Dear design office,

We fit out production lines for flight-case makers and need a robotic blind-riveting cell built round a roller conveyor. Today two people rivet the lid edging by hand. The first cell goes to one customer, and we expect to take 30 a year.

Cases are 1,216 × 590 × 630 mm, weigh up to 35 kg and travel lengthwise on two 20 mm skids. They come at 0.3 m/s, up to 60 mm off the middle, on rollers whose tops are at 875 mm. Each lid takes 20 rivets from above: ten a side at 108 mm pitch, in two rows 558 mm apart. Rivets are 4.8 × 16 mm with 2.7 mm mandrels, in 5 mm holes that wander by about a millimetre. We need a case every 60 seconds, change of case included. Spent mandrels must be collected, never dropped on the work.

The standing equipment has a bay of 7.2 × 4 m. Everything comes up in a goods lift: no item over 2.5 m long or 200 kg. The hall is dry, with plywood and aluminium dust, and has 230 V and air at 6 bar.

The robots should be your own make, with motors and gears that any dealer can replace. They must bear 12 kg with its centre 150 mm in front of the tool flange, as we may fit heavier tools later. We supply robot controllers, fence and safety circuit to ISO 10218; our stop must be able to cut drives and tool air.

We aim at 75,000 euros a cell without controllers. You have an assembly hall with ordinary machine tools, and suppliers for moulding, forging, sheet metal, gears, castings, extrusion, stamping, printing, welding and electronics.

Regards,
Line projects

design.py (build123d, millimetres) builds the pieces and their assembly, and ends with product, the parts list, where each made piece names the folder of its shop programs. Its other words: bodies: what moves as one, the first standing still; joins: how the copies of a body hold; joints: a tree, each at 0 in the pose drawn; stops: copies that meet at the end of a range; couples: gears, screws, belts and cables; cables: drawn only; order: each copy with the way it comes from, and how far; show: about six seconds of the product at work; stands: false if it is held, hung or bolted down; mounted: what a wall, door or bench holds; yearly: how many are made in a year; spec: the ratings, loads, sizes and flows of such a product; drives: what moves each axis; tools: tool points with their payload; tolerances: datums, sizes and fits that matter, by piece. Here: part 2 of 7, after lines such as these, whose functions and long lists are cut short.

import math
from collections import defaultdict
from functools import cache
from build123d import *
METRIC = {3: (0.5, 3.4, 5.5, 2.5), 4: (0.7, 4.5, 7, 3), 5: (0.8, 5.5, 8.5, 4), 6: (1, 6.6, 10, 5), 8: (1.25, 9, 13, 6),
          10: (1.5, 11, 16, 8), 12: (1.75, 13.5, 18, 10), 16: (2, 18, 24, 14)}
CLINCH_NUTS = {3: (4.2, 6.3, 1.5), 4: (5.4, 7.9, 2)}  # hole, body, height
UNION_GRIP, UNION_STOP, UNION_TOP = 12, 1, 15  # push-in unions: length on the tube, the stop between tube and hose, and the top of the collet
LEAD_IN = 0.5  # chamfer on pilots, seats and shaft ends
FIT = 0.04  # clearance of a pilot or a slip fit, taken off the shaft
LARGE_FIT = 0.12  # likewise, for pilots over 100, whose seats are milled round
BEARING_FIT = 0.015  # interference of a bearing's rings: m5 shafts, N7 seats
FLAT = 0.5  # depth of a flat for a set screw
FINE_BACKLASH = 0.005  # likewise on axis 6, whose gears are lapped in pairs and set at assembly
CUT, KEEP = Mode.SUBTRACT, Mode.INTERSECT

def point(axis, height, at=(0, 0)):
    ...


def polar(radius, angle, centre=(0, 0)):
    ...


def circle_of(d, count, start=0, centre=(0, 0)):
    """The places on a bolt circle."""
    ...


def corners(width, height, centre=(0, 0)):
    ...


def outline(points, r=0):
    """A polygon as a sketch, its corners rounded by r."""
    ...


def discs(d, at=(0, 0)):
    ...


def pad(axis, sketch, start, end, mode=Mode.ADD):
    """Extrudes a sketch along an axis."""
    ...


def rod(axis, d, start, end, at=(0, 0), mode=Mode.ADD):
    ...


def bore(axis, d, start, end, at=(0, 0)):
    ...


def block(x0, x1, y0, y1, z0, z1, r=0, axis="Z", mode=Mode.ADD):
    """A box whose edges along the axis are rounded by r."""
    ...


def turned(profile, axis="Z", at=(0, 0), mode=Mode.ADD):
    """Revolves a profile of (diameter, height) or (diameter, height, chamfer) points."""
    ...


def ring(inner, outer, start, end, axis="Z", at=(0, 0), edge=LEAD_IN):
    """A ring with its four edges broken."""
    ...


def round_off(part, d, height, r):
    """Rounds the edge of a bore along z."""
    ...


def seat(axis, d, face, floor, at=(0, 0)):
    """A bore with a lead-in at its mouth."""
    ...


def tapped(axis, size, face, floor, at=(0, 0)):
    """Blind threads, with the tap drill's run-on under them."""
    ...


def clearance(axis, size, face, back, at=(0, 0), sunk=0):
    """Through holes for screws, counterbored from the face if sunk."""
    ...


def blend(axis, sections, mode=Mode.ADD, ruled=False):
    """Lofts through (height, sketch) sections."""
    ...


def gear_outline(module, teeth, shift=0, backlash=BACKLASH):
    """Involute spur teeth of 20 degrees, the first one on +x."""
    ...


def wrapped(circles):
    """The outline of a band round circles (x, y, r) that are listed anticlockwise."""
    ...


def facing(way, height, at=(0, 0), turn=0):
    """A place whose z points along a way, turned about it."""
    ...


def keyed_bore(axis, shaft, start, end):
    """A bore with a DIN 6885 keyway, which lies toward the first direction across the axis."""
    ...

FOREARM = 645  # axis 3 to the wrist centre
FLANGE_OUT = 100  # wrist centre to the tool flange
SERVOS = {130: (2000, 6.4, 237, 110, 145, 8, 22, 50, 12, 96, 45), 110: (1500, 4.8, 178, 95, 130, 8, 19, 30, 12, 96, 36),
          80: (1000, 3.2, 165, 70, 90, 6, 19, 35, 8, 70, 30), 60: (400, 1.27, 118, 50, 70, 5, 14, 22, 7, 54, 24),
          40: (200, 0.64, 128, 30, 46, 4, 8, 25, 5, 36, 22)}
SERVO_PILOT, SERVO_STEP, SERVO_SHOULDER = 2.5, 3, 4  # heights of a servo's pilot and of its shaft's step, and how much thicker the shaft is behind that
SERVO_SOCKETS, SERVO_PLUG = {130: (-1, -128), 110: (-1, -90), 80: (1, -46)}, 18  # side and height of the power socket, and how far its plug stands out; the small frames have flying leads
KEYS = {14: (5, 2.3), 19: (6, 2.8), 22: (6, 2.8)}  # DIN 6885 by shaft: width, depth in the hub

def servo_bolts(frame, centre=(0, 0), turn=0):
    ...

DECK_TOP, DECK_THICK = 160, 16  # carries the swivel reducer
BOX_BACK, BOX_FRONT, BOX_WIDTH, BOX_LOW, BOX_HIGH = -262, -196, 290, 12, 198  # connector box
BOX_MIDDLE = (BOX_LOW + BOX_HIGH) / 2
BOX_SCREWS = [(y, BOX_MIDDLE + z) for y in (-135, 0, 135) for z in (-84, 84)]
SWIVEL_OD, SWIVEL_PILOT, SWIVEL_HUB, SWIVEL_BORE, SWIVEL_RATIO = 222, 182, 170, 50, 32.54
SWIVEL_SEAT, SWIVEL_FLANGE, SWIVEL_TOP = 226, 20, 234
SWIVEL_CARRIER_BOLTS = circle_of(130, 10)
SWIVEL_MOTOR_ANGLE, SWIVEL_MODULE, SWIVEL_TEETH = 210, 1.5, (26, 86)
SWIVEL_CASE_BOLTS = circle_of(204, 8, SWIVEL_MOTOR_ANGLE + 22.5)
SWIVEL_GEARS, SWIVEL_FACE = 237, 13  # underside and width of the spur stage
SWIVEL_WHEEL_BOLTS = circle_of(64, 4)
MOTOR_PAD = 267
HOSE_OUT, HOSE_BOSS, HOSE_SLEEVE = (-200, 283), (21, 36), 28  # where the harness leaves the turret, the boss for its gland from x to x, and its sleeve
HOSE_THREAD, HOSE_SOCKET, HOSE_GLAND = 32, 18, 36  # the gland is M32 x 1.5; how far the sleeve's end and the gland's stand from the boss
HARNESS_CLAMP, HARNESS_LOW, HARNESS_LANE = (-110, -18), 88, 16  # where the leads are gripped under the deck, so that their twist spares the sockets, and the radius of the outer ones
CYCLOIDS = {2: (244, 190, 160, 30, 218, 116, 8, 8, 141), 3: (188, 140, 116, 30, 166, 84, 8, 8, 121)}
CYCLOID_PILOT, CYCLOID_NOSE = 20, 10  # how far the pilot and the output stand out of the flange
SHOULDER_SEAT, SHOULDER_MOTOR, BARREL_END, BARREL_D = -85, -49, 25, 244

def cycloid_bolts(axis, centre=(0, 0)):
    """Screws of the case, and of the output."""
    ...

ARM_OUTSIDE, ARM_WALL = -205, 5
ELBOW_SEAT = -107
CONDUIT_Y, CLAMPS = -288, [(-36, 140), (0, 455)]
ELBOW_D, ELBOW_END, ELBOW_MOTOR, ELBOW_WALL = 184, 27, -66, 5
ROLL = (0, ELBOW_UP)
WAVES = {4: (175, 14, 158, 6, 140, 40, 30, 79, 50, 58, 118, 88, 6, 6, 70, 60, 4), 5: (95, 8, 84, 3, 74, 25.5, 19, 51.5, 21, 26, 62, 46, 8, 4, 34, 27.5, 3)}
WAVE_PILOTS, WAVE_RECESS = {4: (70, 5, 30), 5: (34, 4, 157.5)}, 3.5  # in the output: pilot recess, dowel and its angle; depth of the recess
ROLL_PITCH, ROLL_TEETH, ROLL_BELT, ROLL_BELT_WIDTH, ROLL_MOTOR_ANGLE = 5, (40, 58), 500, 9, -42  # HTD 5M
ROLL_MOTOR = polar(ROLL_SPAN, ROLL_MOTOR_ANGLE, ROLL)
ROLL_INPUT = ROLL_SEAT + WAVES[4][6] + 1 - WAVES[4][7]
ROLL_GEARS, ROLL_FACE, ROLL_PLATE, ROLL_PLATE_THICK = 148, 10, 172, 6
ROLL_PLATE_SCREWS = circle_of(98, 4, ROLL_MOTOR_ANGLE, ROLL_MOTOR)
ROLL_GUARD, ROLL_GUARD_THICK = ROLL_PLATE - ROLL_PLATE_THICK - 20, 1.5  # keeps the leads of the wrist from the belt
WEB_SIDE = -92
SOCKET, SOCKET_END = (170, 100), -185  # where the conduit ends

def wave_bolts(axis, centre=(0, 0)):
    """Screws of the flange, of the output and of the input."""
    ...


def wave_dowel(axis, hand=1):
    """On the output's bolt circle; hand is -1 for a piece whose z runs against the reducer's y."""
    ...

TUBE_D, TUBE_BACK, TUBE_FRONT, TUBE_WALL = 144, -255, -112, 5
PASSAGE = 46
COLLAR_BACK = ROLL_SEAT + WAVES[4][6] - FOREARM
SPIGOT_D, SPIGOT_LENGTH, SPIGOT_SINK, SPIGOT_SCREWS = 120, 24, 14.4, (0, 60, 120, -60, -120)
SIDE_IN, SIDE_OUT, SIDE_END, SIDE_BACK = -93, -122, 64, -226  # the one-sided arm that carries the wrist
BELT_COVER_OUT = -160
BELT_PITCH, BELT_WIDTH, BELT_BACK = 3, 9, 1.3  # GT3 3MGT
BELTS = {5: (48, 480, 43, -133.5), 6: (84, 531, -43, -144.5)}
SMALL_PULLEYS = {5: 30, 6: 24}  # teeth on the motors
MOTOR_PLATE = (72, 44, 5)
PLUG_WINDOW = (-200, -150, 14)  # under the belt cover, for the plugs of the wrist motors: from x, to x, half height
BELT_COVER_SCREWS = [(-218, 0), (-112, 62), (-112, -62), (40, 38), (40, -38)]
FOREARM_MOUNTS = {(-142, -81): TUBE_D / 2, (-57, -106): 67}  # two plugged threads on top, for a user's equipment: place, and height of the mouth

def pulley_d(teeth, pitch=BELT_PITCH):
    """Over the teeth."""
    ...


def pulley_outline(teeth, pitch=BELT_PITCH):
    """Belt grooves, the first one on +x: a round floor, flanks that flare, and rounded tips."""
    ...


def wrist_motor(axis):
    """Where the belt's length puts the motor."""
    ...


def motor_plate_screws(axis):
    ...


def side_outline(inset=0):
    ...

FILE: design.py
def tube_outline(inset=0):
    """Round on the left, flat-topped toward the side arm."""
    r = TUBE_D / 2 - inset
    with BuildSketch() as shape:
        with BuildLine():
            Polyline((0, -r), (SIDE_OUT, -r), (SIDE_OUT, r), (0, r))
            ThreePointArc((0, r), (r, 0), (0, -r))
        make_face()
    return shape.sketch


@cache
def forearm_casting():
    wall = TUBE_WALL
    with BuildPart() as room:
        pad("X", tube_outline(wall + 1), TUBE_BACK + SPIGOT_LENGTH + 4, TUBE_FRONT - wall)
        pad("Z", outline([(TUBE_BACK, 80), (TUBE_BACK, 0), (-226, 0), (-216, -30), (-212, SIDE_OUT + 10), (TUBE_FRONT - 14, SIDE_OUT + 10), (TUBE_FRONT - 14, -60), (TUBE_FRONT, -40), (TUBE_FRONT, 80)]), -80, 80, KEEP)
        rod("X", SPIGOT_D - 6, TUBE_BACK - 1, -205)
    with BuildPart() as arm:
        pad("X", tube_outline(), TUBE_BACK, TUBE_FRONT)
        with BuildPart(mode=Mode.PRIVATE) as flank:  # the flank falls back to the round tube at the rear
            pad("Y", side_outline(), SIDE_OUT, -40)
            pad("Z", outline([(TUBE_BACK - 5, -130), (70, -130), (70, SIDE_IN), (-76, SIDE_IN), (TUBE_FRONT, -54), (TUBE_FRONT, 0), (TUBE_BACK - 5, 0)]), -80, 80, KEEP)
        pad("Z", outline([(TUBE_BACK - 1, -1), (TUBE_BACK + 22, -1), (SIDE_BACK + 14, -60), (-135, -60), (TUBE_FRONT + 1, -41), (TUBE_FRONT + 1, -130), (TUBE_BACK - 1, -130)]), -80, 80, CUT)
        rod("X", TUBE_D, TUBE_BACK, TUBE_FRONT)
        add(flank.part)
        blend("X", [(TUBE_BACK + 1, outline([(-30, -28), (-64, -28), (-64, 28), (-30, 28)], 4)), (SIDE_BACK + 1, outline([(-42, -57), (SIDE_OUT + 2, -57), (SIDE_OUT + 2, 57), (-42, 57)], 4))], ruled=True)
        add(room.part, mode=CUT)
        bore("X", 56, TUBE_FRONT - 10, TUBE_FRONT + 1)
        bore("Y", WAVES[5][4] - 6, SIDE_OUT - 1, SIDE_IN + 1)
        pad("Y", wrapped([(-68, 0, 14), (-100, 36, 10), (-100, -36, 10)]), SIDE_OUT - 1, SIDE_IN - 7, CUT)
        for axis in BELTS:  # windows for the wrist motors
            x, z = wrist_motor(axis)
            block(x - 23, x + 23, SIDE_OUT - 1, SIDE_OUT + 12, z - 22, z + 22, 5, "Y", CUT)
        block(*PLUG_WINDOW[:2], SIDE_OUT - 1, SIDE_OUT + 12, -PLUG_WINDOW[2], PLUG_WINDOW[2], 6, "Y", CUT)
    return arm.part


def spigot_screw(angle, radius):
    """The plane of a radial screw that holds the forearm on the collar."""
    return Plane(point("X", TUBE_BACK + SPIGOT_LENGTH / 2, polar(radius, angle)), x_dir=(1, 0, 0), z_dir=point("X", 0, polar(1, angle)))


@cache
def make_forearm():
    with BuildPart() as arm:
        add(forearm_casting())
        seat("X", SPIGOT_D, TUBE_BACK, TUBE_BACK + SPIGOT_LENGTH + 1)
        with Locations(*[spigot_screw(angle, TUBE_D / 2) for angle in SPIGOT_SCREWS]):
            CounterSinkHole(METRIC[6][1] / 2, SPIGOT_SINK / 2, 16, 90)
        seat("Y", WAVES[5][4], SIDE_IN, SIDE_OUT)
        tapped("Y", 3, SIDE_IN, SIDE_IN - 10, wave_bolts(5)[0])
        tapped("Y", 4, SIDE_OUT, SIDE_OUT + 11, BELT_COVER_SCREWS + motor_plate_screws(5) + motor_plate_screws(6))
        for at, mouth in FOREARM_MOUNTS.items():
            tapped("Z", 5, mouth + 1, mouth - 8, at)
    return arm.part


@cache
def make_collar():
    front, pilot = TUBE_BACK + SPIGOT_LENGTH, WAVE_PILOTS[4][0] - FIT
    with BuildPart() as collar:
        turned([(PASSAGE + 2, COLLAR_BACK - 3, LEAD_IN), (pilot, COLLAR_BACK - 3, LEAD_IN), (pilot, COLLAR_BACK), (TUBE_D, COLLAR_BACK, 1),
                (TUBE_D, TUBE_BACK, LEAD_IN), (SPIGOT_D - LARGE_FIT, TUBE_BACK), (SPIGOT_D - LARGE_FIT, front, 1), (102, front, 1),
                (102, COLLAR_BACK + 12), (PASSAGE + 2, COLLAR_BACK + 12, LEAD_IN)], "X")
        clearance("X", 6, COLLAR_BACK + 12, COLLAR_BACK, wave_bolts(4)[1])
        bore("X", WAVE_PILOTS[4][1], COLLAR_BACK, COLLAR_BACK + 12, wave_dowel(4))
        with Locations(*[spigot_screw(angle, SPIGOT_D / 2 + 1) for angle in SPIGOT_SCREWS]):
            Hole(3, 12)
    return collar.part


@cache
def make_belt_cover():
    wall, shoulder = 3, -151

    def crown(inset):
        return wrapped([(0, 0, 46 - inset), (-135, 0, 9 - inset), (-196, -22, 9 - inset), (-196, -50, 9 - inset), (-135, -50, 9 - inset)])

    def rake(inset):
        """The rear end leans forward, as the flank does."""
        pad("Z", outline([(SIDE_BACK - 9 + inset, SIDE_OUT), (SIDE_BACK + 27 + inset, BELT_COVER_OUT - 4), (SIDE_BACK - 9, BELT_COVER_OUT - 4)]), -80, 80, CUT)
    with BuildPart() as cover:
        pad("Y", side_outline(), SIDE_OUT, shoulder)
        blend("Y", [(shoulder, side_outline()), (BELT_COVER_OUT, crown(0))], ruled=True)
        rake(0)
        with BuildPart(mode=Mode.PRIVATE) as room:
            pad("Y", side_outline(wall), SIDE_OUT, shoulder + wall)
            blend("Y", [(shoulder + wall, side_outline(wall)), (BELT_COVER_OUT + wall, crown(1))], ruled=True)
            rake(wall + 1)
            rod("Y", 15, SIDE_OUT, BELT_COVER_OUT, BELT_COVER_SCREWS, CUT)
        add(room.part, mode=CUT)
        clearance("Y", 4, BELT_COVER_OUT, SIDE_OUT, BELT_COVER_SCREWS, SIDE_OUT - BELT_COVER_OUT - 12)
    return cover.part


# ---------------------------------------------------------------- servos: flange on z = 0, shaft toward +z

def servo_heights(frame):
    """Where the rotor's room, the brake and the end cap begin."""
    size = SERVOS[frame]
    cap = size[10] - size[2]
    return -size[8] - 4, round(cap * 0.76), cap


def servo_socket(frame, face, height, d):
    """A keyed socket on its flange, with the lead's plug in it."""
    side = SERVO_SOCKETS[frame][0]
    pad("X", outline(corners(d + 4, d + 4, (0, height)), 2), side * (face - 3), side * (face + 3))
    turned([(0, side * face), (d, side * face), (d, side * (face + 12)), (d - 8, side * (face + SERVO_PLUG)), (0, side * (face + SERVO_PLUG))], "X", (0, height))


def servo_plugs(frame):
    """Where the power lead and the encoder lead end, and the way that they come."""
    side, height = SERVO_SOCKETS[frame]
    length, cap_d, cap_length = (SERVOS[frame][k] for k in (2, 9, 10))
    return [((side * (face + SERVO_PLUG), 0, z), (-side, 0, 0)) for face, z in ((frame / 2, height), (cap_d / 2, cap_length / 2 - length))]


@cache
def make_servo_stator(frame):
    _, _, _, pilot, pcd, screw, shaft, _, flange, cap_d, _ = SERVOS[frame]
    front, brake, cap = servo_heights(frame)
    flats = pcd - METRIC[screw][2] - 1  # the corners are cut back for the screws
    with BuildPart() as stator:
        pad("Z", outline(corners(frame, frame), frame / 14), cap + frame / 10, 0)
        for start, end in ((cap, brake - 2), (brake - 2, -flange)):
            with BuildSketch(Plane.XY.offset(start)) as waist:
                Rectangle(2 * frame, 2 * frame)
                Rectangle(flats, flats, rotation=45, mode=Mode.SUBTRACT)
            extrude(amount=end - start, mode=CUT)
        with BuildSketch(Plane.XY.offset(brake - 2)):  # seam between the winding and the brake
            Rectangle(2 * frame, 2 * frame)
            Circle(min(frame, flats) / 2 - 1, mode=Mode.SUBTRACT)
        extrude(amount=1, mode=CUT)
        turned([(0, cap), (min(cap_d + 6, flats - 1), cap), (min(frame, flats) - 1, cap + frame / 10), (0, cap + frame / 10)])
        turned([(0, 0), (pilot - FIT, 0), (pilot - FIT, SERVO_PILOT, LEAD_IN), (0, SERVO_PILOT)])
        if frame in SERVO_SOCKETS:
            servo_socket(frame, frame / 2, SERVO_SOCKETS[frame][1], 22)
        bore("Z", METRIC[screw][1], -flange, 0, servo_bolts(frame))
        bore("Z", shaft + SERVO_SHOULDER + 0.1, cap, SERVO_PILOT)
        bore("Z", round(0.55 * frame), brake + 5, front)
        bore("Z", round(0.68 * frame), cap, brake)
    return stator.part


@cache
def make_servo_rotor(frame):
    shaft, length = SERVOS[frame][6:8]
    front, brake, cap = servo_heights(frame)
    journal, end = shaft + SERVO_SHOULDER, shaft - 0.02 * (shaft in KEYS)
    with BuildPart() as rotor:
        turned([(0, cap - 10), (journal, cap - 10), (journal, SERVO_STEP), (end, SERVO_STEP), (end, length, LEAD_IN), (0, length)])
        rod("Z", round(0.55 * frame) - 1.2, brake + 5.2, front - 0.2)  # magnets
        rod("Z", round(0.62 * frame), brake - 3, brake - 0.3)  # brake disc
        rod("Z", round(0.5 * frame), cap - 8, cap - 6)  # code disc
        if shaft in KEYS:
            width, depth = KEYS[shaft]
            block(0, shaft / 2 + depth - 0.3, FIT - width / 2, width / 2 - FIT, 7, length - 2)
            bore("Z", 5, length - 14, length)
        else:
            block(shaft / 2 - FLAT, shaft, -shaft, shaft, 7, length, mode=CUT)
    return rotor.part


@cache
def make_servo_brake(frame):
    _, brake, cap = servo_heights(frame)
    with BuildPart() as coil:
        ring(SERVOS[frame][6] + SERVO_SHOULDER + 2, round(0.68 * frame), cap, brake - 3.3)
    return coil.part


@cache
def make_servo_encoder(frame):
    length, cap_d = SERVOS[frame][2], SERVOS[frame][9]
    cap = servo_heights(frame)[2]
    with BuildPart() as cover:
        turned([(0, -length), (cap_d, -length, cap_d / 24), (cap_d, cap), (0, cap)])
        if frame in SERVO_SOCKETS:
            servo_socket(frame, cap_d / 2, (cap - length) / 2, 15)
        bore("Z", round(0.5 * frame) + 3, cap - 12, cap)
    return cover.part


# ---------------------------------------------------------------- reducers

@cache
def make_swivel_case():
    low = SWIVEL_SEAT - SWIVEL_FLANGE
    with BuildPart() as case:
        turned([(SWIVEL_HUB + 0.2, DECK_TOP + 9), (190, DECK_TOP + 9, 2), (190, low), (SWIVEL_OD, low, 1), (SWIVEL_OD, SWIVEL_SEAT, 1), (SWIVEL_PILOT - LARGE_FIT, SWIVEL_SEAT),
                (SWIVEL_PILOT - LARGE_FIT, SWIVEL_TOP, LEAD_IN), (150.2, SWIVEL_TOP), (150.2, SWIVEL_SEAT - 6), (SWIVEL_HUB + 0.2, SWIVEL_SEAT - 6)])
        clearance("Z", 8, low, SWIVEL_SEAT, SWIVEL_CASE_BOLTS)
    return case.part


@cache
def make_swivel_carrier():
    with BuildPart() as carrier:
        turned([(76.2, DECK_TOP), (SWIVEL_HUB - LARGE_FIT, DECK_TOP, LEAD_IN), (SWIVEL_HUB - LARGE_FIT, SWIVEL_SEAT - 6.2), (150, SWIVEL_SEAT - 6.2), (150, SWIVEL_TOP - 1), (76.2, SWIVEL_TOP - 1)])
        bore("Z", 90.2, DECK_TOP + 29.8, DECK_TOP + 40.2)
        bore("Z", 8, DECK_TOP, DECK_TOP + 18, SWIVEL_CARRIER_BOLTS)
    return carrier.part


@cache
def make_swivel_input():
    with BuildPart() as tube:
        ring(SWIVEL_BORE, 76, DECK_TOP + 12, SWIVEL_GEARS + 2)
        ring(70, 90, DECK_TOP + 30, DECK_TOP + 40)  # centre gear
        bore("Z", 5, SWIVEL_GEARS - 10, SWIVEL_GEARS + 2, SWIVEL_WHEEL_BOLTS)
    return tube.part


@cache
def make_cycloid_case(axis):
    """The flange seats on z = 0, and the output looks toward +z."""
    od, pilot, output, width, _, _, screw, *_ = CYCLOIDS[axis]
    with BuildPart() as case:
        turned([(output - 19.8, -CYCLOID_PILOT), (pilot - LARGE_FIT, -CYCLOID_PILOT, LEAD_IN), (pilot - LARGE_FIT, 0), (od, 0, 1), (od, width, 1), (output + 0.2, width), (output + 0.2, -10), (output - 19.8, -10)])
        clearance("Z", screw, width, 0, cycloid_bolts(axis)[0], 9)
    return case.part


@cache
def make_cycloid_carrier(axis):
    _, _, output, width, _, _, _, screw, *_ = CYCLOIDS[axis]
    face = width + CYCLOID_NOSE
    with BuildPart() as carrier:
        turned([(36.2, 1 - CYCLOID_PILOT), (output - 20, 1 - CYCLOID_PILOT), (output - 20, -9.8), (output - LARGE_FIT, -9.8), (output - LARGE_FIT, face, LEAD_IN), (36.2, face)])
        bore("Z", screw, face - 18, face, cycloid_bolts(axis)[1])
    return carrier.part


def cycloid_motor(axis):
    """The servo's frame size, and where its flange lies under the reducer's seat."""
    return {2: (130, SHOULDER_SEAT - SHOULDER_MOTOR), 3: (80, ELBOW_SEAT - ELBOW_MOTOR)}[axis]


@cache
def make_cycloid_input(axis):
    frame, flange = cycloid_motor(axis)
    shaft, end = SERVOS[frame][6], flange + SERVOS[frame][7]
    with BuildPart() as sleeve:
        turned([(0, flange + 6), (36, flange + 6), (36, end + 16, LEAD_IN), (0, end + 16)])
        keyed_bore("Z", shaft, flange + 6, end)
        clearance("Z", 5, end + 16, end, sunk=6)
    return sleeve.part


@cache
def make_wave_housing(axis):
    od, flange, _, screw, body, depth, high, _, _, shaft, output = WAVES[axis][:11]
    pilot = body - (LARGE_FIT if body > 100 else FIT)
    with BuildPart() as case:
        turned([(shaft + 0.2, -depth), (pilot, -depth, 0.8), (pilot, 0), (od, 0), (od, flange), (body, flange), (body, high - 1, 0.8), (output + 0.2, high - 1), (output + 0.2, 2), (shaft + 0.2, 2)])
        clearance("Z", screw, flange, 0, wave_bolts(axis)[0])
    return case.part


@cache
def make_wave_output(axis):
    size = WAVES[axis]
    with BuildPart() as disc:
        ring(size[9] + 0.2, size[10], 2.2, size[6])
        seat("Z", WAVE_PILOTS[axis][0], size[6], size[6] - WAVE_RECESS)
        bore("Z", WAVE_PILOTS[axis][1], size[6] - 2 * WAVE_PILOTS[axis][1] + 2, size[6], wave_dowel(axis))
        bore("Z", size[13], size[6] - 2 * size[13], size[6], wave_bolts(axis)[1])
    return disc.part


@cache
def make_wave_input(axis):
    size = WAVES[axis]
    low = size[6] + 1 - size[7]
    with BuildPart() as shaft:
        turned([(size[8], low), (size[14] - FIT, low, LEAD_IN), (size[14] - FIT, -size[5] - 0.2), (size[9], -size[5] - 0.2), (size[9], size[6] - WAVE_RECESS, LEAD_IN), (size[8], size[6] - WAVE_RECESS)])
        bore("Z", size[16], low, low + input_thread(axis), wave_bolts(axis)[2])
    return shaft.part


def input_thread(axis):
    size = WAVES[axis]
    return size[7] - size[6] - size[5] - 1.7


# ---------------------------------------------------------------- spur stage of axis 1, in the grease of its reducer, and belt stage of axis 4

SWIVEL_PINION_HUB = MOTOR_PAD - 5
SWIVEL_SEAL = (45, 52, 4)  # lip seal in the wheel, which runs on the cable tube and shuts the grease in; the wheel is set on liquid gasket
SWIVEL_WEB = SWIVEL_GEARS + SWIVEL_FACE - 5  # floor of the wheel's recess
ROLL_PULLEY_HUB = ROLL_PLATE - SERVO_STEP


@cache
def make_swivel_wheel():
    top, (shaft, outside, width) = SWIVEL_GEARS + SWIVEL_FACE, SWIVEL_SEAL
    with BuildPart() as wheel:
        pad("Z", gear_outline(SWIVEL_MODULE, SWIVEL_TEETH[1]), SWIVEL_GEARS, top)
        bore("Z", shaft + 3, SWIVEL_GEARS, top)
        seat("Z", 76 + FIT, SWIVEL_GEARS, SWIVEL_GEARS + 2)
        bore("Z", 80, SWIVEL_WEB, top)
        seat("Z", outside, SWIVEL_WEB, SWIVEL_WEB - width)
        clearance("Z", 5, top, SWIVEL_GEARS, SWIVEL_WHEEL_BOLTS)
    return wheel.part


@cache
def make_swivel_pinion():
    with BuildPart() as pinion:
        pad("Z", gear_outline(SWIVEL_MODULE, SWIVEL_TEETH[0]), SWIVEL_GEARS, SWIVEL_GEARS + SWIVEL_FACE)
        turned([(0, SWIVEL_GEARS + 1), (34, SWIVEL_GEARS + 1), (34, SWIVEL_PINION_HUB, LEAD_IN), (0, SWIVEL_PINION_HUB)])
        keyed_bore("Z", SERVOS[110][6], SWIVEL_GEARS, SWIVEL_PINION_HUB)
        bore("Y", 5, 0, 17, (0, SWIVEL_PINION_HUB - 6))
    return pinion.part

@cache
def make_roll_pulley():
    with BuildPart() as pulley:
        pad("X", pulley_outline(ROLL_TEETH[1], ROLL_PITCH), ROLL_GEARS, ROLL_GEARS + ROLL_FACE)
        turned([(0, ROLL_GEARS + 1), (78, ROLL_GEARS + 1), (78, ROLL_INPUT + 3, LEAD_IN), (0, ROLL_INPUT + 3)], "X")
        bore("X", WAVES[4][8], ROLL_GEARS, ROLL_INPUT + 3)
        seat("X", WAVES[4][14], ROLL_INPUT + 3, ROLL_INPUT)
        bore("X", 72, ROLL_GEARS, ROLL_GEARS + 3)
        clearance("X", 4, ROLL_GEARS, ROLL_INPUT, wave_bolts(4)[2])
    return pulley.part


@cache
def make_roll_motor_pulley():
    d, front = pulley_d(ROLL_TEETH[0], ROLL_PITCH), ROLL_GEARS + ROLL_FACE
    with BuildPart() as pulley:
        pad("X", pulley_outline(ROLL_TEETH[0], ROLL_PITCH), ROLL_GEARS, front)
        rod("X", d + 5, ROLL_GEARS - 0.8, ROLL_GEARS)
        rod("X", d + 5, front, front + 0.8)
        turned([(0, front), (30, front), (30, ROLL_PULLEY_HUB, LEAD_IN), (0, ROLL_PULLEY_HUB)], "X")
        bore("X", 26, ROLL_GEARS - 1, ROLL_PLATE - SERVOS[60][7])
        keyed_bore("X", SERVOS[60][6], ROLL_GEARS, ROLL_PULLEY_HUB)
    return pulley.part


@cache
def make_roll_belt():
    loop = lambda more: wrapped([(*at, pulley_d(teeth, ROLL_PITCH) / 2 + more) for at, teeth in zip((ROLL_MOTOR, ROLL), ROLL_TEETH)])
    middle = ROLL_GEARS + ROLL_FACE / 2
    with BuildPart() as belt:
        pad("X", loop(1.7), middle - ROLL_BELT_WIDTH / 2, middle + ROLL_BELT_WIDTH / 2)
        pad("X", loop(0.01), middle - ROLL_BELT_WIDTH, middle + ROLL_BELT_WIDTH, CUT)
    return belt.part


@cache
def make_roll_guard():
    back = ROLL_GUARD - ROLL_GUARD_THICK
    with BuildPart() as guard:
        pad("X", wrapped([(*ROLL, 54), (*ROLL_MOTOR, 30)]), back, ROLL_GUARD)
        pad("X", wrapped([(*ROLL_PLATE_SCREWS[1], 7), (*ROLL_PLATE_SCREWS[2], 7), (*ROLL_PLATE_SCREWS[3], 7), (*ROLL_MOTOR, 35)]), back, ROLL_GUARD)
        bore("X", CABLE_TUBE_D + 4, back, ROLL_GUARD, ROLL)
        bore("X", 18, back, ROLL_GUARD, ROLL_MOTOR)
        clearance("X", 4, back, ROLL_GUARD, ROLL_PLATE_SCREWS[1:])
    return guard.part


@cache
def make_roll_motor_plate():
    """Slides on its screws to tension the belt."""
    with BuildPart() as plate:
        rod("Z", 112, 0, ROLL_PLATE_THICK)
        bore("Z", SERVOS[60][3], ROLL_PLATE_THICK, 0)
        bore("Z", 5, 0, ROLL_PLATE_THICK, servo_bolts(60))
        with BuildSketch():
            with Locations(*circle_of(98, 4)):
                SlotOverall(6.5, METRIC[4][1])
        extrude(amount=ROLL_PLATE_THICK, mode=CUT)
    return plate.part


CABLE_TUBE_D, CABLE_TUBE_BORES, CABLE_TUBE_HEAD = 48, {1: 42, 4: 45}, 12
CABLE_TUBES = {1: (DECK_TOP - 10, MOTOR_PAD - 2), 4: (ROLL_GUARD - 1, COLLAR_BACK + FOREARM + 12)}  # line the spinning bores of axes 1 and 4


@cache
def make_cable_tube(axis):
    """Both mouths are rounded for the leads. That of axis 1 is ground for the seal, under the head by which it hangs."""
    (start, end), way, outer = CABLE_TUBES[axis], CABLE_TUBE_BORES[axis], CABLE_TUBE_D - FIT
    length, shank = end - start, SWIVEL_SEAL[0] - FIT
    foot = [(shank - 0.8, 0), (shank, 1.5), (shank, length - CABLE_TUBE_HEAD), (outer, length - CABLE_TUBE_HEAD, LEAD_IN)] if axis == 1 else [(outer, 0, 0.3)]
    with BuildPart() as tube:
        turned([(way, 0), *foot, (outer, length, 0.3), (way, length)])
        round_off(tube, way, 0, 1)
        round_off(tube, way, length, (CABLE_TUBE_D - way) / 3)
    return tube.part


# ---------------------------------------------------------------- wrist, built about its centre; greased, its lid and nose set on liquid gasket
# It is open at the back, so that the tool's leads bend once, at the centre. An eccentric bush sets the lay pinion into its wheel, and the choice of thrust washers
# sets the bevel pair: 0.01 and 0.02 of backlash leave the rivet 0.05 of play each way.

BEND_OUTPUT = SIDE_IN + WAVES[5][6]
BEND_INPUT = BEND_OUTPUT + 1 - WAVES[5][7]
WRIST_BACK, WRIST_TOP, WRIST_FRONT, WRIST_HALF, WRIST_FLOOR = BEND_OUTPUT + 5, -26.5, 56, 54, BEND_OUTPUT + 10
WRIST_WALL, WRIST_LID = 38, 2  # back of the front wall, thickness of the lid
WRIST_POCKET = (-32, 21, 31)  # from x, to x, half height
WRIST_LID_SCREWS = [(20, 40), (-14, 40), (-14, -40), (20, -40)]
WRIST_SCREWS = wave_bolts(5)[1][1:]  # the place in front is taken by the lay shaft
FLANGE_MODULE, FLANGE_TEETH, FLANGE_SHIFT, FLANGE_GEARS, FLANGE_FACE = 0.8, (14, 96), 0.3, 43, 10
LAY = (-FLANGE_MODULE * sum(FLANGE_TEETH) / 2, 0)
BEVEL_MODULE, BEVEL_TEETH, BEVEL_FACE, LAY_PIN, BEVEL_PIN = 0.8, (20, 40), 5, 13.6, 19.7
LAY_TURN = 180 / FLANGE_TEETH[0]  # the gears stand tooth in gap
BEVEL_TURN = 180 / BEVEL_TEETH[0] - LAY_TURN * BEVEL_TEETH[1] / BEVEL_TEETH[0]
SMALL_BEARING, FLANGE_BEARING = (6, 8.2, 13, 5), (60, 67, 78, 10)  # 686 and 6812: bore, inner ring, outside, width
NEEDLE_BEARING, THRUST_WASHER = (9, 13, 10), (9.1, 14, 1)  # HK0910; bore, outside, width
LAY_BEARINGS, QUILL_BEARINGS, FLANGE_BEARINGS = (WRIST_POCKET[1] - 3, FLANGE_GEARS - 11), (-71, -130), (55, 73)
LAY_SEAT, LAY_JOURNAL, LAY_END, LAY_ROOM = 12.98, 8.99, 8, 16.5
LAY_BUSH, LAY_THROW, LAY_LOCK = 16, 0.2, 30  # the eccentric bush: diameter, throw, and the x of its set screw
LAY_BUSH_AT = (LAY[0], LAY_THROW)
LAY_SHOULDER = LAY_BEARINGS[0] - THRUST_WASHER[2] - 0.1  # leaves the shaft 0.1 of end float
NOSE_D, NOSE_END, NOSE_PILOT, NOSE_SCREWS = 2 * WRIST_HALF, 93, 82, circle_of(91, 6, 30)
FLANGE_PILOT, FLANGE_SCREWS, FLANGE_DOWEL = 62, circle_of(54, 8, 22.5), (0, 27)
FLANGE_WHEEL_SCREWS = circle_of(54, 6)
FLANGE_WHEEL_BACK, FLANGE_WHEEL_WEB, FLANGE_BACK = FLANGE_GEARS + 0.5, FLANGE_GEARS + 2.5, FLANGE_BEARINGS[0] - 2  # the wheel is centred on the end of the flange's journal
SLEEVE_D, SLEEVE_BORE, SLEEVE_BACK, SLEEVE_END, INNER_SEAL = 48, 45, 35, 63, (58, 4)
PULLEY_WIDTH, PULLEY_HUB, DRIVE_SHAFT_END, SMALL_PULLEY_SCREW = BELT_WIDTH + 1, -155.5, -56, 9.5
PULLEY_PIN = PULLEY_HUB + 3
BEND_HUB_D, BEND_HUB_END = 40, BEND_INPUT + 3  # the hub centres the bend pulley on the reducer's input
BEND_RECESS_D, BEND_RECESS = 35, -134.5  # sinks the heads of its screws clear of the turn pulley: diameter, and y of the floor
DRIVE_SHAFT_D, QUILL_SEAT, PULLEY_BORE = 6.004, 13.01, 5.99  # only the inner rings of the 686 are tight: the shaft is k5, which takes 0.003 of their play, and the seats are H7


@cache
def make_wrist_body():
    x0, x1, half = WRIST_POCKET
    with BuildSketch() as plan:
        with BuildLine():
            Polyline((0, -WRIST_HALF), (WRIST_FRONT, -WRIST_HALF), (WRIST_FRONT, WRIST_HALF), (0, WRIST_HALF))
            ThreePointArc((0, WRIST_HALF), (-WRIST_HALF, 0), (0, -WRIST_HALF))
        make_face()
    with BuildSketch() as wall:  # round on the free side
        with BuildLine():
            Polyline((0, WRIST_HALF), (WRIST_TOP, WRIST_HALF), (WRIST_TOP, -WRIST_HALF), (0, -WRIST_HALF))
            ThreePointArc((0, -WRIST_HALF), (WRIST_HALF, 0), (0, WRIST_HALF))
        make_face()
    with BuildPart() as wrist:
        pad("Y", plan.sketch, WRIST_BACK, WRIST_TOP)
        pad("X", wall.sketch, WRIST_WALL, WRIST_FRONT)
        block(x0, x1, WRIST_FLOOR, WRIST_TOP, -half, half, 10.5, "Y", CUT)
        bore("Y", 24, WRIST_BACK, WRIST_FLOOR)
        clearance("Y", 4, WRIST_BACK, WRIST_FLOOR, WRIST_SCREWS)
        bore("Y", WAVE_PILOTS[5][1], WRIST_BACK, WRIST_FLOOR, wave_dowel(5, -1))
        tapped("Y", 3, WRIST_TOP, WRIST_TOP - 8, WRIST_LID_SCREWS)
        seat("X", NOSE_PILOT, WRIST_FRONT, FLANGE_GEARS - 1)
        bore("X", LAY_ROOM, FLANGE_GEARS - 1, WRIST_FRONT, LAY_BUSH_AT)
        bore("X", LAY_BUSH, x1, FLANGE_GEARS, LAY_BUSH_AT)
        bore("Z", 6, 0, 20, (LAY_LOCK, LAY[0]))
        clearance("Z", 6, 20, WRIST_HALF, (LAY_LOCK, LAY[0]))
        bore("X", INNER_SEAL[0], WRIST_WALL, FLANGE_GEARS)
        tapped("X", 4, WRIST_FRONT, WRIST_FRONT - 10, NOSE_SCREWS)
    return wrist.part


@cache
def make_wrist_lid():
    with BuildPart() as lid:
        pad("Y", wrapped([(20, -40, 7), (20, 40, 7), (-14, 40, 7), (-26, 24, 12), (-26, -24, 12), (-14, -40, 7)]), WRIST_TOP, WRIST_TOP + WRIST_LID)
        clearance("Y", 3, WRIST_TOP, WRIST_TOP + WRIST_LID, WRIST_LID_SCREWS)
    return lid.part


@cache
def make_lay_bush():
    """Built about its outside; a spanner on the flats turns it until the lay pinion has no play."""
    back, shoulder, front = LAY_BEARINGS[0], WRIST_POCKET[1], FLANGE_GEARS - 1
    with BuildPart() as bush:
        turned([(0, back), (20, back), (20, shoulder), (LAY_BUSH - 0.01, shoulder), (LAY_BUSH - 0.01, front, 0.3), (0, front)], "X")
        block(back, front, -11, 11, -8.5, 8.5, mode=KEEP)
        bore("X", LAY_SEAT, back, front, (0, -LAY_THROW))
    return bush.part


@cache
def make_wrist_sleeve():
    """Turns with the flange, and runs in the inner seal of the gear case."""
    with BuildPart() as sleeve:
        turned([(SLEEVE_BORE, SLEEVE_BACK, LEAD_IN), (SLEEVE_D - FIT, SLEEVE_BACK, LEAD_IN), (SLEEVE_D - FIT, SLEEVE_END, LEAD_IN), (SLEEVE_BORE, SLEEVE_END)], "X")
    return sleeve.part


@cache
def make_quill():
    """Carries the shaft of axis 6 through the reducer of axis 5."""
    outer, width = QUILL_SEAT, SMALL_BEARING[3]
    (inner, end), pilot = QUILL_BEARINGS, WAVE_PILOTS[5][0] - FIT
    with BuildPart() as quill:
        turned([(outer, inner + width, 0.3), (24 - FIT, inner + width, LEAD_IN), (24 - FIT, WRIST_BACK), (WAVES[5][10], WRIST_BACK), (WAVES[5][10], BEND_OUTPUT),
                (pilot, BEND_OUTPUT), (pilot, BEND_OUTPUT - 3, LEAD_IN), (19, BEND_OUTPUT - 3), (19, end, LEAD_IN), (outer, end, 0.3), (outer, end + width), (10, end + width), (10, inner), (outer, inner)], "Y")
        clearance("Y", 4, WRIST_BACK, BEND_OUTPUT, WRIST_SCREWS)
        bore("Y", WAVE_PILOTS[5][1], WRIST_BACK, BEND_OUTPUT, wave_dowel(5, -1))
    return quill.part


@cache
def make_flange_drive_shaft():
    with BuildPart() as shaft:
        turned([(0, PULLEY_HUB), (DRIVE_SHAFT_D, PULLEY_HUB, 0.3), (DRIVE_SHAFT_D, DRIVE_SHAFT_END, 0.3), (0, DRIVE_SHAFT_END)], "Y")
        bore("X", 2, -4, 4, [(LAY[0] - BEVEL_PIN, 0), (PULLEY_PIN, 0)])
    return shaft.part


@cache
def make_bevel(k):
    """Straight bevel gear with its apex at the origin and its hub toward +z; k is 0 for the pinion, 1 for the wheel."""
    teeth, module = BEVEL_TEETH[k], BEVEL_MODULE
    radius, height = module * teeth / 2, module * BEVEL_TEETH[1 - k] / 2
    cone = math.hypot(radius, height)
    small, back = 1 - BEVEL_FACE / cone, Vector(height, 0, -radius) / cone
    half = lambda rise: module * math.pi / 4 - FINE_BACKLASH - rise * math.tan(math.radians(20)) - (0.2 - 0.14 * k) * max(rise, 0) ** 2
    rises = [module * f for f in (-1.5, -0.4, 0, 0.5, 0.95)]
    flank = [(r, min(half(r), half(-0.4 * module) + 0.05)) for r in rises]
    big = [Vector(radius, side * w, height) + back * r for side in (1, -1) for r, w in flank[::side]]
    root = Vector(radius, 0, height) - back * 1.25 * module
    end = (-QUILL_BEARINGS[0] - SMALL_BEARING[3] + LAY[0], LAY_SHOULDER + 0.5)[k]
    hole, hub = ((SMALL_BEARING[0], 13), (LAY_END, 17))[k]  # the pinion is pressed on, and both are pinned
    nose = [] if k else [(8, end - 0.5), (8, end)]  # bears on an inner ring only
    with BuildPart() as tooth:
        loft([Face(Wire.make_polygon([p * f for p in big])) for f in (1, small)], ruled=True)
    with BuildPart() as gear:
        turned([(hole, root.Z * small), (2 * root.X * small, root.Z * small), (2 * root.X, root.Z), (2 * root.X - 1, root.Z + 1.5), (hub, root.Z + 1.5), (hub, end - 0.5), *nose, (hole, end - 0.5 * k)])
        with PolarLocations(0, teeth):
            add(tooth.part)
        if k:
            bore("X", 3, -hub, hub, (0, LAY_PIN))
        else:
            with Locations(Rot(0, 0, -BEVEL_TURN) * facing("X", 0, (0, BEVEL_PIN))):
                Cylinder(1, hub + 1, mode=CUT)
    return gear.part


@cache
def make_lay_shaft():
    with BuildPart() as shaft:
        pad("X", gear_outline(FLANGE_MODULE, FLANGE_TEETH[0], FLANGE_SHIFT, FINE_BACKLASH), FLANGE_GEARS, FLANGE_GEARS + FLANGE_FACE)
        turned([(0, 7), (LAY_END - 0.02, 7, 0.3), (LAY_END - 0.02, LAY_SHOULDER), (LAY_JOURNAL, LAY_SHOULDER), (LAY_JOURNAL, FLANGE_GEARS + 1), (0, FLANGE_GEARS + 1)], "X")
        bore("Y", 3, -LAY_END, LAY_END, (LAY_PIN, 0))
    return shaft.part


@cache
def make_flange_wheel():
    with BuildPart() as wheel:
        pad("X", gear_outline(FLANGE_MODULE, FLANGE_TEETH[1], -FLANGE_SHIFT, FINE_BACKLASH), FLANGE_WHEEL_BACK, FLANGE_GEARS + FLANGE_FACE)
        rod("X", 66, FLANGE_WHEEL_BACK, FLANGE_BEARINGS[0])
        bore("X", SLEEVE_D + 0.4, FLANGE_WHEEL_BACK, FLANGE_BEARINGS[0])
        bore("X", 62, FLANGE_WHEEL_BACK, FLANGE_WHEEL_WEB)
        seat("X", FLANGE_BEARING[0] + 2 * BEARING_FIT, FLANGE_BEARINGS[0], FLANGE_BACK)
        clearance("X", 3, FLANGE_WHEEL_BACK, FLANGE_BACK, FLANGE_WHEEL_SCREWS)
    return wheel.part


@cache
def make_wrist_nose():
    outer, width = FLANGE_BEARING[2] - BEARING_FIT, FLANGE_BEARING[3]
    rear, front = FLANGE_BEARINGS
    with BuildPart() as nose:
        turned([(outer, WRIST_FRONT - 2), (NOSE_PILOT - FIT, WRIST_FRONT - 2, LEAD_IN), (NOSE_PILOT - FIT, WRIST_FRONT), (NOSE_D, WRIST_FRONT, LEAD_IN), (NOSE_D, NOSE_END, 1),
                (outer, NOSE_END, LEAD_IN), (outer, front), (73, front), (73, rear + width), (outer, rear + width)], "X")
        clearance("X", 4, NOSE_END, WRIST_FRONT, NOSE_SCREWS, NOSE_END - WRIST_FRONT - 23)
    return nose.part


@cache
def make_tool_flange():
    rear, shoulder, journal = FLANGE_BACK, FLANGE_BEARINGS[1] + FLANGE_BEARING[3], FLANGE_BEARING[0] + BEARING_FIT
    with BuildPart() as flange:
        turned([(PASSAGE, SLEEVE_END), (SLEEVE_D, SLEEVE_END), (SLEEVE_D, rear, LEAD_IN), (journal, rear, LEAD_IN), (journal, shoulder), (65, shoulder), (65, FLANGE_OUT - 5, LEAD_IN), (FLANGE_PILOT - FIT, FLANGE_OUT - 5),
                (FLANGE_PILOT - FIT, FLANGE_OUT, LEAD_IN), (PASSAGE, FLANGE_OUT, LEAD_IN)], "X")
        tapped("X", 4, FLANGE_OUT, FLANGE_OUT - 9, FLANGE_SCREWS)
        bore("X", 4, FLANGE_OUT - 9, FLANGE_OUT, FLANGE_DOWEL)
        tapped("X", 3, rear, rear + 10, FLANGE_WHEEL_SCREWS)
    return flange.part


@cache
def make_small_pulley(axis):
    d, hub = pulley_d(SMALL_PULLEYS[axis]), SMALL_PULLEY_SCREW + 3.5
    with BuildPart() as pulley:
        pad("Z", pulley_outline(SMALL_PULLEYS[axis]), -PULLEY_WIDTH / 2, PULLEY_WIDTH / 2)
        for side in (1, -1):
            rod("Z", d + 4, side * PULLEY_WIDTH / 2, side * (PULLEY_WIDTH / 2 + 0.8))
        rod("Z", 16, PULLEY_WIDTH / 2, hub)
        bore("Z", SERVOS[40][6] + 0.02, -PULLEY_WIDTH, hub)
        bore("X", 4, 0, 8, (0, SMALL_PULLEY_SCREW))
    return pulley.part


@cache
def make_large_pulley(axis):
    teeth, _, _, middle = BELTS[axis]
    inner, outer = middle + PULLEY_WIDTH / 2, middle - PULLEY_WIDTH / 2
    with BuildPart() as pulley:
        pad("Y", pulley_outline(teeth), outer, inner)
        if axis == 5:
            turned([(0, inner), (BEND_HUB_D, inner), (BEND_HUB_D, BEND_HUB_END, LEAD_IN), (0, BEND_HUB_END)], "Y")
            seat("Y", WAVES[5][14], BEND_HUB_END, BEND_INPUT)
            seat("Y", BEND_RECESS_D, outer, BEND_RECESS)
            bore("Y", WAVES[5][8], BEND_RECESS, BEND_INPUT)
            clearance("Y", 3, BEND_RECESS, BEND_INPUT, wave_bolts(5)[2])
        else:
            rod("Y", 26, PULLEY_HUB, outer)
            for side in (1, -1):  # flats for the cross pin
                block(side * 7, side * 14, PULLEY_HUB, outer, -14, 14, mode=CUT)
            rod("Y", 8, inner, QUILL_BEARINGS[1])
            bore("Y", PULLEY_BORE, PULLEY_HUB, QUILL_BEARINGS[1])
            bore("X", 2, -7, 7, (PULLEY_PIN, 0))
    return pulley.part


@cache
def make_wrist_belt(axis):
    teeth, _, _, middle = BELTS[axis]
    loop = lambda more: wrapped([(0, 0, pulley_d(teeth) / 2 + more), (*wrist_motor(axis), pulley_d(SMALL_PULLEYS[axis]) / 2 + more)])
    with BuildPart() as belt:
        pad("Y", loop(BELT_BACK), middle - BELT_WIDTH / 2, middle + BELT_WIDTH / 2)
        pad("Y", loop(0.01), middle - BELT_WIDTH, middle + BELT_WIDTH, CUT)
    return belt.part


@cache
def make_motor_plate():
    """Slides on its screws to tension the belt."""
    length, width, thick = MOTOR_PLATE
    with BuildPart() as plate:
        block(-length / 2, length / 2, -width / 2, width / 2, 0, thick, 12)
        bore("Z", SERVOS[40][3], 0, thick)
        bore("Z", 4, 0, thick, servo_bolts(40))
        with BuildSketch():
            with Locations(*circle_of(60, 2)):
                SlotOverall(6.5, METRIC[4][1])
        extrude(amount=thick, mode=CUT)
    return plate.part


# ---------------------------------------------------------------- connectors, conduit and board of the arm

PLATE = 3  # connector plates and hatches
HATCH, HATCH_SCREWS = (92, 112), [(92, 80), (92, 144)]
HEAVY_SOCKET, HEAVY_SCREWS = (-42, BOX_MIDDLE), corners(32, 130, (-42, BOX_MIDDLE))  # frame size 24B
BASE_SOCKETS, BASE_SOCKET_D, BASE_AIR = [(33, 142), (33, 88)], 25, (-96, 66)
BRAKE_BOARD, BRAKE_BOARD_AT, BOARD_THICK = (110, 64), (76, 108), 1.6
BRAKE_BOARD_HOLES = corners(100, 54)
BRAKE_PLUGS = {"supply": (-40, -22), "release": (-22, -22), "battery": (14, -22), "encoders": (34, -22), **{axis: (14 * axis - 50, 22) for axis in range(1, 7)}}
BOARD_POSTS = [(BRAKE_BOARD_AT[0] + v, BRAKE_BOARD_AT[1] + u) for u, v in BRAKE_BOARD_HOLES]
CONDUIT_D, CONDUIT_BORE, CLAMP_HEIGHT = 42, 36, 42
GLAND_THREAD, GLAND_PITCH, GLAND_LENGTH = 50, 1.5, 22  # M50 x 1.5
CONDUIT_LENGTH = round(math.dist(*CLAMPS)) + CLAMP_HEIGHT


@cache
def make_connector_plate():
    back = BOX_BACK - PLATE
    with BuildPart() as plate:
        block(back, BOX_BACK, -BOX_WIDTH / 2, BOX_WIDTH / 2, BOX_LOW, BOX_HIGH, 8, "X")
        clearance("X", 5, back, BOX_BACK, BOX_SCREWS)
        pad("X", outline(corners(35, 112, HEAVY_SOCKET), 3), back, BOX_BACK, CUT)
        pad("X", outline(corners(36, 50, HATCH), 3), back, BOX_BACK, CUT)
        bore("X", BASE_SOCKET_D, back, BOX_BACK, BASE_SOCKETS)
        bore("X", 16, back, BOX_BACK, BASE_AIR)
        bore("X", CLINCH_NUTS[4][0], back, BOX_BACK, HEAVY_SCREWS + HATCH_SCREWS)
        clearance("X", 3, back, BOX_BACK, BOARD_POSTS)
    return plate.part


@cache
def make_battery_hatch():
    with BuildPart() as hatch:
        block(-24, 24, -40, 40, 0, PLATE, 5)
        clearance("Z", 4, 0, PLATE, [(y - HATCH[0], z - HATCH[1]) for y, z in HATCH_SCREWS])
    return hatch.part


@cache
def make_battery():
    with BuildPart() as pack:
        block(-16, 16, -23, 23, 0, 17, 4, "Y")
    return pack.part


@cache
def make_heavy_socket():
    """Bulkhead housing with its insert and the hood of the controller's cable."""
    with BuildPart() as socket:
        block(-21.5, 21.5, -70, 70, 0, 5, 4)
        block(-17, 17, -55, 55, -22, 0, 2)
        block(-20, 20, -59, 59, 5, 28, 6)
        block(-22, 22, -60, 60, 28, 78, 12)
        chamfer(socket.faces().sort_by(Axis.Z)[-1].edges(), 6)
        for side in (1, -1):  # locking levers
            block(side * 20, side * 25, -36, 36, 14, 40, 2)
        clearance("Z", 4, 0, 5, corners(32, 130))
    return socket.part


@cache
def make_brake_board():
    with BuildPart() as board:
        pad("Z", outline(corners(*BRAKE_BOARD)), 0, BOARD_THICK)
        bore("Z", 3.2, 0, BOARD_THICK, BRAKE_BOARD_HOLES)
    return board.part


@cache
def make_service_plate(width, height):
    """Closes a cable window, and carries a user socket and an air coupling."""
    with BuildPart() as plate:
        pad("Z", outline(corners(width + 12, height + 12), 5), 0, PLATE)
        clearance("Z", 4, 0, PLATE, corners(width, height))
        bore("Z", 22, 0, PLATE, (-17, 0))
        bore("Z", 16, 0, PLATE, (19, 0))
    return plate.part


@cache
def make_conduit_socket():
    face, relief = WEB_SIDE - 2, SOCKET_END + GLAND_LENGTH + 2
    with BuildPart() as socket:
        turned([(CONDUIT_BORE, face), (76, face), (76, face - 6, LEAD_IN), (51, face - 6), (51, relief + 3), (47.5, relief + 3), (47.5, relief), (GLAND_THREAD, relief), (GLAND_THREAD, SOCKET_END, 1),
                (CONDUIT_D + 1, SOCKET_END, LEAD_IN), (CONDUIT_D + 1, SOCKET_END + 20), (CONDUIT_BORE, SOCKET_END + 20)], "Y")
        clearance("Y", 5, face, face - 6, circle_of(62, 3, 90))
    return socket.part


@cache
def make_conduit_clamp():
    """Its foot lies on y = 0, and the conduit runs along z."""
    out = CONDUIT_Y - ARM_OUTSIDE
    with BuildPart() as clamp:
        block(-34, 34, -8, 0, -23, 23, 6, "Y")
        block(-15, 15, out, -7, -CLAMP_HEIGHT / 2 + 3, CLAMP_HEIGHT / 2 - 3)
        ring(CONDUIT_D, 82, -CLAMP_HEIGHT / 2, CLAMP_HEIGHT / 2, at=(0, out), edge=2)
        block(-10, 10, out - 50, out - 36, -14, 14, 3)  # latch
        bore("Z", CONDUIT_D, -30, 30, (0, out))
        pad("Z", discs(74, (0, out)) - discs(52, (0, out)), CLAMP_HEIGHT / 2 - 12, CLAMP_HEIGHT / 2, CUT)
        for x in (25, -25):  # room for the driver
            bore("Y", 10.5, -8, -140, (x, 0))
        clearance("Y", 6, 0, -8, circle_of(50, 2))
    return clamp.part


@cache
def make_conduit_gland():
    """Holds the conduit's end on the socket, and lets it twist."""
    with BuildPart() as gland:
        turned([(CONDUIT_D + 1, SOCKET_END - 10), (66, SOCKET_END - 10, 3), (66, SOCKET_END), (82, SOCKET_END, 3), (82, SOCKET_END + GLAND_LENGTH, 3), (GLAND_THREAD, SOCKET_END + GLAND_LENGTH),
                (GLAND_THREAD, SOCKET_END), (CONDUIT_D + 1, SOCKET_END)], "Y")
        for at in circle_of(84, 8):
            bore("Y", 10, SOCKET_END, SOCKET_END + GLAND_LENGTH, at)
    return gland.part


@cache
def make_harness_gland():
    """Its insert grips the leads and its cap nut the sleeve; its round mouth lines the hole. The hexagon bears on z = 0."""
    way, back = HOSE_SLEEVE - 2, HOSE_BOSS[0] - HOSE_BOSS[1]
    with BuildPart() as gland:
        turned([(0, back), (HOSE_THREAD, back, LEAD_IN), (HOSE_THREAD, 0), (34, 0), (34, HOSE_GLAND, 2), (0, HOSE_GLAND)])
        for start, end in ((0, 6), (HOSE_SOCKET, HOSE_GLAND - 6)):
            pad("Z", outline(circle_of(41, 6)), start, end)
        bore("Z", way, back, HOSE_GLAND)
        bore("Z", HOSE_SLEEVE, HOSE_SOCKET, HOSE_GLAND)
        round_off(gland, way, back, 2)
    return gland.part


@cache
def make_harness_clamp():
    """Hangs by its stud from z = 0, and the leads run along x."""
    drop = HARNESS_LOW - DECK_TOP + DECK_THICK
    with BuildPart() as clamp:
        ring(40, 52, -10, 10, "X", (0, drop), 2)
        block(-9, 9, 24, 36, drop - 4, drop + 4, 3)  # ears of the closing screw
        turned([(0, 8), (8, 8, LEAD_IN), (8, 0), (13, 0), (13, drop + 24), (0, drop + 24)])
    return clamp.part


@cache
def make_thread_cap():
    with BuildPart() as cap:
        turned([(0, -10), (12, -10, 1), (12, 0), (24, 0), (24, 3, 1), (0, 3)])
        block(-8, 8, -1, 1, 1, 3, mode=CUT)
    return cap.part


@cache
def make_conduit():
    pitch, wall = 12, 1
    ribs = [(d, k * pitch + z) for k in range(CONDUIT_LENGTH // pitch) for d, z in ((CONDUIT_D, 0), (CONDUIT_D, 6), (CONDUIT_D - 4, 8), (CONDUIT_D - 4, 10))]
    ribs += [(CONDUIT_D, ribs[-1][1] + 2), (CONDUIT_D, CONDUIT_LENGTH + 1)]
    with BuildPart() as conduit:
        turned(ribs + [(d - 2 * wall, z) for d, z in ribs[::-1]])
    return conduit.part


@cache
def make_grease_plug():
    with BuildPart() as plug:
        rod("Z", 10, -9, 0)
        turned([(0, 0), (17, 0), (17, 4, 1), (0, 4)])
        pad("Z", outline(circle_of(5.8, 6)), -2, 4, CUT)
    return plug.part


# ================================================================ the rivet tool, built about the flange's face: X away from the wrist, the nose toward -Z

ADAPTER_D, ADAPTER_THICK = 112, 13
SPINE_OUT, SPINE_IN, SPINE_END, SPINE_HALF = -50, -38, 250, 40
SPINE_Y = (SPINE_OUT + SPINE_IN) / 2
SPINE_ROOT_SCREWS, SPINE_END_SCREWS = [(SPINE_Y, 20), (SPINE_Y, -20)], [(SPINE_Y, 25), (SPINE_Y, -25)]
SPINE_FOOT_SCREWS = [(80, SPINE_Y), (135, SPINE_Y)]
SHELF_DOWELS = [(66, SPINE_Y), (122, SPINE_Y)]  # shelf, swing cylinder and gun clamp are each doweled, so that the nest meets the nose
GUN, GUN_D, NOSE_TIP = (180, -78), 48, -222
CLAMP_LOW, CLAMP_HIGH = -33, 5
GUN_CLAMP_SCREWS = [(GUN[0] - 24, -15), (GUN[0] + 24, -15)]
GUN_CLAMP_DOWELS = [(GUN[0] - 24, -27), (GUN[0] + 24, -3)]
PINCH_SCREWS = [(GUN[1] - 32, -25), (GUN[1] - 32, -5)]
BOOSTER, BOOSTER_D, BOOSTER_BACK, BOOSTER_FRONT = (6, 0), 84, 186, 282
BOOSTER_SCREWS = [(230, 22), (230, -22)]
# Inside of the gun: 600 mm2 of piston at 195 bar pull 11.8 kN
GUN_TOP, GUN_BOTTOM, GUN_BORE, GUN_FLOOR, PULL_ROD, PULL_TAIL, PULL_STROKE = 10, -112, 32, -82, 16, 11, 18
PISTON_TOP, PISTON_LOW, PISTON_TAIL, MANDREL_WAY = -64, -76, -33, 6
GUN_MOUTH, BACK_UP = 33, 1.2  # the bore is wider at the air port, so that the piston's seal passes it untouched; width of a back-up ring
GUN_SCREWS = circle_of(40, 4, 45)
OIL_PORT, AIR_PORT, PORT_FACE = -78.5, -41, GUN_D / 2 - 1
PORTS = {"oil": (-1, OIL_PORT), "bleed": (1, OIL_PORT), "return air": (1, AIR_PORT)}  # side and height
ROD_SHOULDER, SPANNER = GUN_BOTTOM - 6, 13  # with the casing off, rod and jaw case each show two flats for a spanner
ROD_END, JAW_CASE_STEP = ROD_SHOULDER - 13, ROD_SHOULDER - 22
CASING_D, CASING_END = 14, -217
JAW_SEAT, JAW_PUSHER_TOP = (-208, -193), ROD_END - 42
# A spent mandrel runs in a guide of 4 bore, up which the venturi on the cap sucks it, against the back pressure of the whole hose; the venturi's own air
# then blows it along the hose. The guide never leaves the cap's bore, and each bore is wider than the one before
MANDREL_GUIDE, MANDREL_GUIDE_ENDS, CAP_WAY, CAP_FLOOR = (5, 4), (JAW_PUSHER_TOP - 8, -4), 5.2, PISTON_TAIL + PULL_STROKE + 2
VENTURI_D, VENTURI_ENDS, VENTURI_AIR = 22, (GUN_TOP + 5, GUN_TOP + 84), (18, GUN_TOP + 29)  # and the reach and height of its air inlet
VENTURI_BARREL, VENTURI_THROAT = (18, GUN_TOP + 49), (CAP_WAY + 0.3, 28)  # the barrel's diameter and foot; bore and length of the mixing throat in it
PIVOT, PRESENTER_STROKE = (165, 12), 63
NEST = (PIVOT[0] + GUN[1] - PIVOT[1], PIVOT[1] - GUN[0] + PIVOT[0])  # parked a quarter turn from the nose
PRESENTER_REACH = math.dist(PIVOT, NEST)
SHELF_LOW, SWING_LOW, SWING_PISTON = -50, -188, -80
SWING_ARM, NEST_HEAD = NOSE_TIP + 22, 8  # parked, all of the presenter lies behind the nose, clear of the work

LOADING = NOSE_TIP - 2 - SWING_ARM - NEST_HEAD  # the stroke at which a rivet's head stands 0.5 off the nose; the suction draws it home
# Swung in, the arm ends its rise there on two locked screws, one each side of the rod, which so takes no moment; parked, they pass beside the plate
LOAD_STOP, LOAD_STOP_TOP, LOAD_PLATE_TOP = 27, SWING_ARM + 48, SWING_LOW + 12
LOAD_PLATE_LOW, LOAD_PLATE_SCREWS = LOAD_STOP_TOP + LOADING, corners(26, 26, PIVOT)[::2]
PARKED = math.degrees(math.atan2(NEST[1] - PIVOT[1], NEST[0] - PIVOT[0]))
# Switches on the barrel, x and z: home, loading and far end of the stroke, and both ends of the swing
SWING_SWITCHES = [(PIVOT[0], SWING_PISTON + z) for z in (0, LOADING, -PRESENTER_STROKE)] + [(PIVOT[0] + u, SHELF_LOW - 14) for u in (-9, 9)]
SWING_SCREWS = [(PIVOT[0] - 12, PIVOT[1] + 12), (PIVOT[0] + 6, PIVOT[1] - 12)]
SWING_DOWELS = corners(24, 24, PIVOT)[::2]
FEED_TUBE_D, FEED_SEAT, FEED_BORE, FEED_TUBE_END = 16, 16.2, 11, SWING_ARM + 27
FEED_TUBE_TOP = 2 + UNION_GRIP - SPINE_HALF
FEED_HOSE, MANDREL_HOSE, MANDREL_BORE = 14, 10, 8  # a rivet passes bends of R 54, a spent mandrel R 44
VALVE_BLOCK, VALVE_BLOCK_SCREWS = (24, 94, -62, -26, SPINE_HALF, SPINE_HALF + 18), [(30, SPINE_Y), (88, SPINE_Y)]
FRAME_THICK, FRAME_OUT = 10, -180
CAMERA, CAMERA_SCREWS = (283, -164), [(-164, 22), (-164, 2)]
RANGER_SCREWS = [(-66, 38), (-66, 8)]
MANDREL_TUBE_D, MANDREL_TUBE_ENDS = 12, (VENTURI_ENDS[1] - UNION_GRIP, 110)
STAY, STAY_THICK, STAY_TOP, STAY_HOLE = (156, 192), 3, 160, 20  # guides the feed hose, in a grommet: from x, to x
STAY_SCREWS = [(STAY[0] + 8, 31), (STAY[1] - 8, 31)]
# Ring sensors round the hoses count each rivet in and each mandrel out: place, height, bore, and the y of the face that carries it
RING_SENSORS = {"Rivet sensor": (NEST, 33, FEED_HOSE + 1, SPINE_IN), "Mandrel sensor": (GUN, 136, MANDREL_HOSE + 1, SPINE_OUT - STAY_THICK)}
RING_SCREWS = {name: circle_of(12, 2, 0, (at[0], z)) for name, (at, z, *_) in RING_SENSORS.items()}


@cache
def make_tool_adapter():
    with BuildPart() as adapter:
        turned([(PASSAGE, 0), (FLANGE_PILOT, 0), (FLANGE_PILOT, -4, LEAD_IN), (ADAPTER_D, -4, 1), (ADAPTER_D, ADAPTER_THICK, 1), (PASSAGE, ADAPTER_THICK, LEAD_IN)], "X")
        clearance("X", 4, ADAPTER_THICK, 0, FLANGE_SCREWS)
        bore("X", 4, 0, ADAPTER_THICK, FLANGE_DOWEL)
        clearance("X", 6, -4, ADAPTER_THICK, SPINE_ROOT_SCREWS, 6.5)
    return adapter.part


@cache
def make_tool_spine():
    with BuildPart() as spine:
        block(ADAPTER_THICK, SPINE_END, SPINE_OUT, SPINE_IN, -SPINE_HALF, SPINE_HALF)
        block(44, 138, SPINE_OUT, SPINE_IN, -20, 26, 10, "Y", CUT)
        tapped("X", 6, ADAPTER_THICK, ADAPTER_THICK + 16, SPINE_ROOT_SCREWS)
        tapped("X", 5, SPINE_END, SPINE_END - 12, SPINE_END_SCREWS)
        tapped("Z", 5, -SPINE_HALF, 12 - SPINE_HALF, SPINE_FOOT_SCREWS)
        bore("Z", 4, -SPINE_HALF, 9 - SPINE_HALF, SHELF_DOWELS)
        bore("Y", 4, SPINE_OUT, SPINE_IN, GUN_CLAMP_DOWELS)
        bore("Y", 5, SPINE_OUT, SPINE_IN, STAY_SCREWS)
        clearance("Y", 4, SPINE_OUT, SPINE_IN, RING_SCREWS["Rivet sensor"])
        tapped("Z", 4, SPINE_HALF, SPINE_HALF - 9, VALVE_BLOCK_SCREWS)
        clearance("Y", 6, SPINE_IN, SPINE_OUT, GUN_CLAMP_SCREWS, 6.5)
        clearance("Y", 6, SPINE_OUT, SPINE_IN, BOOSTER_SCREWS)
    return spine.part
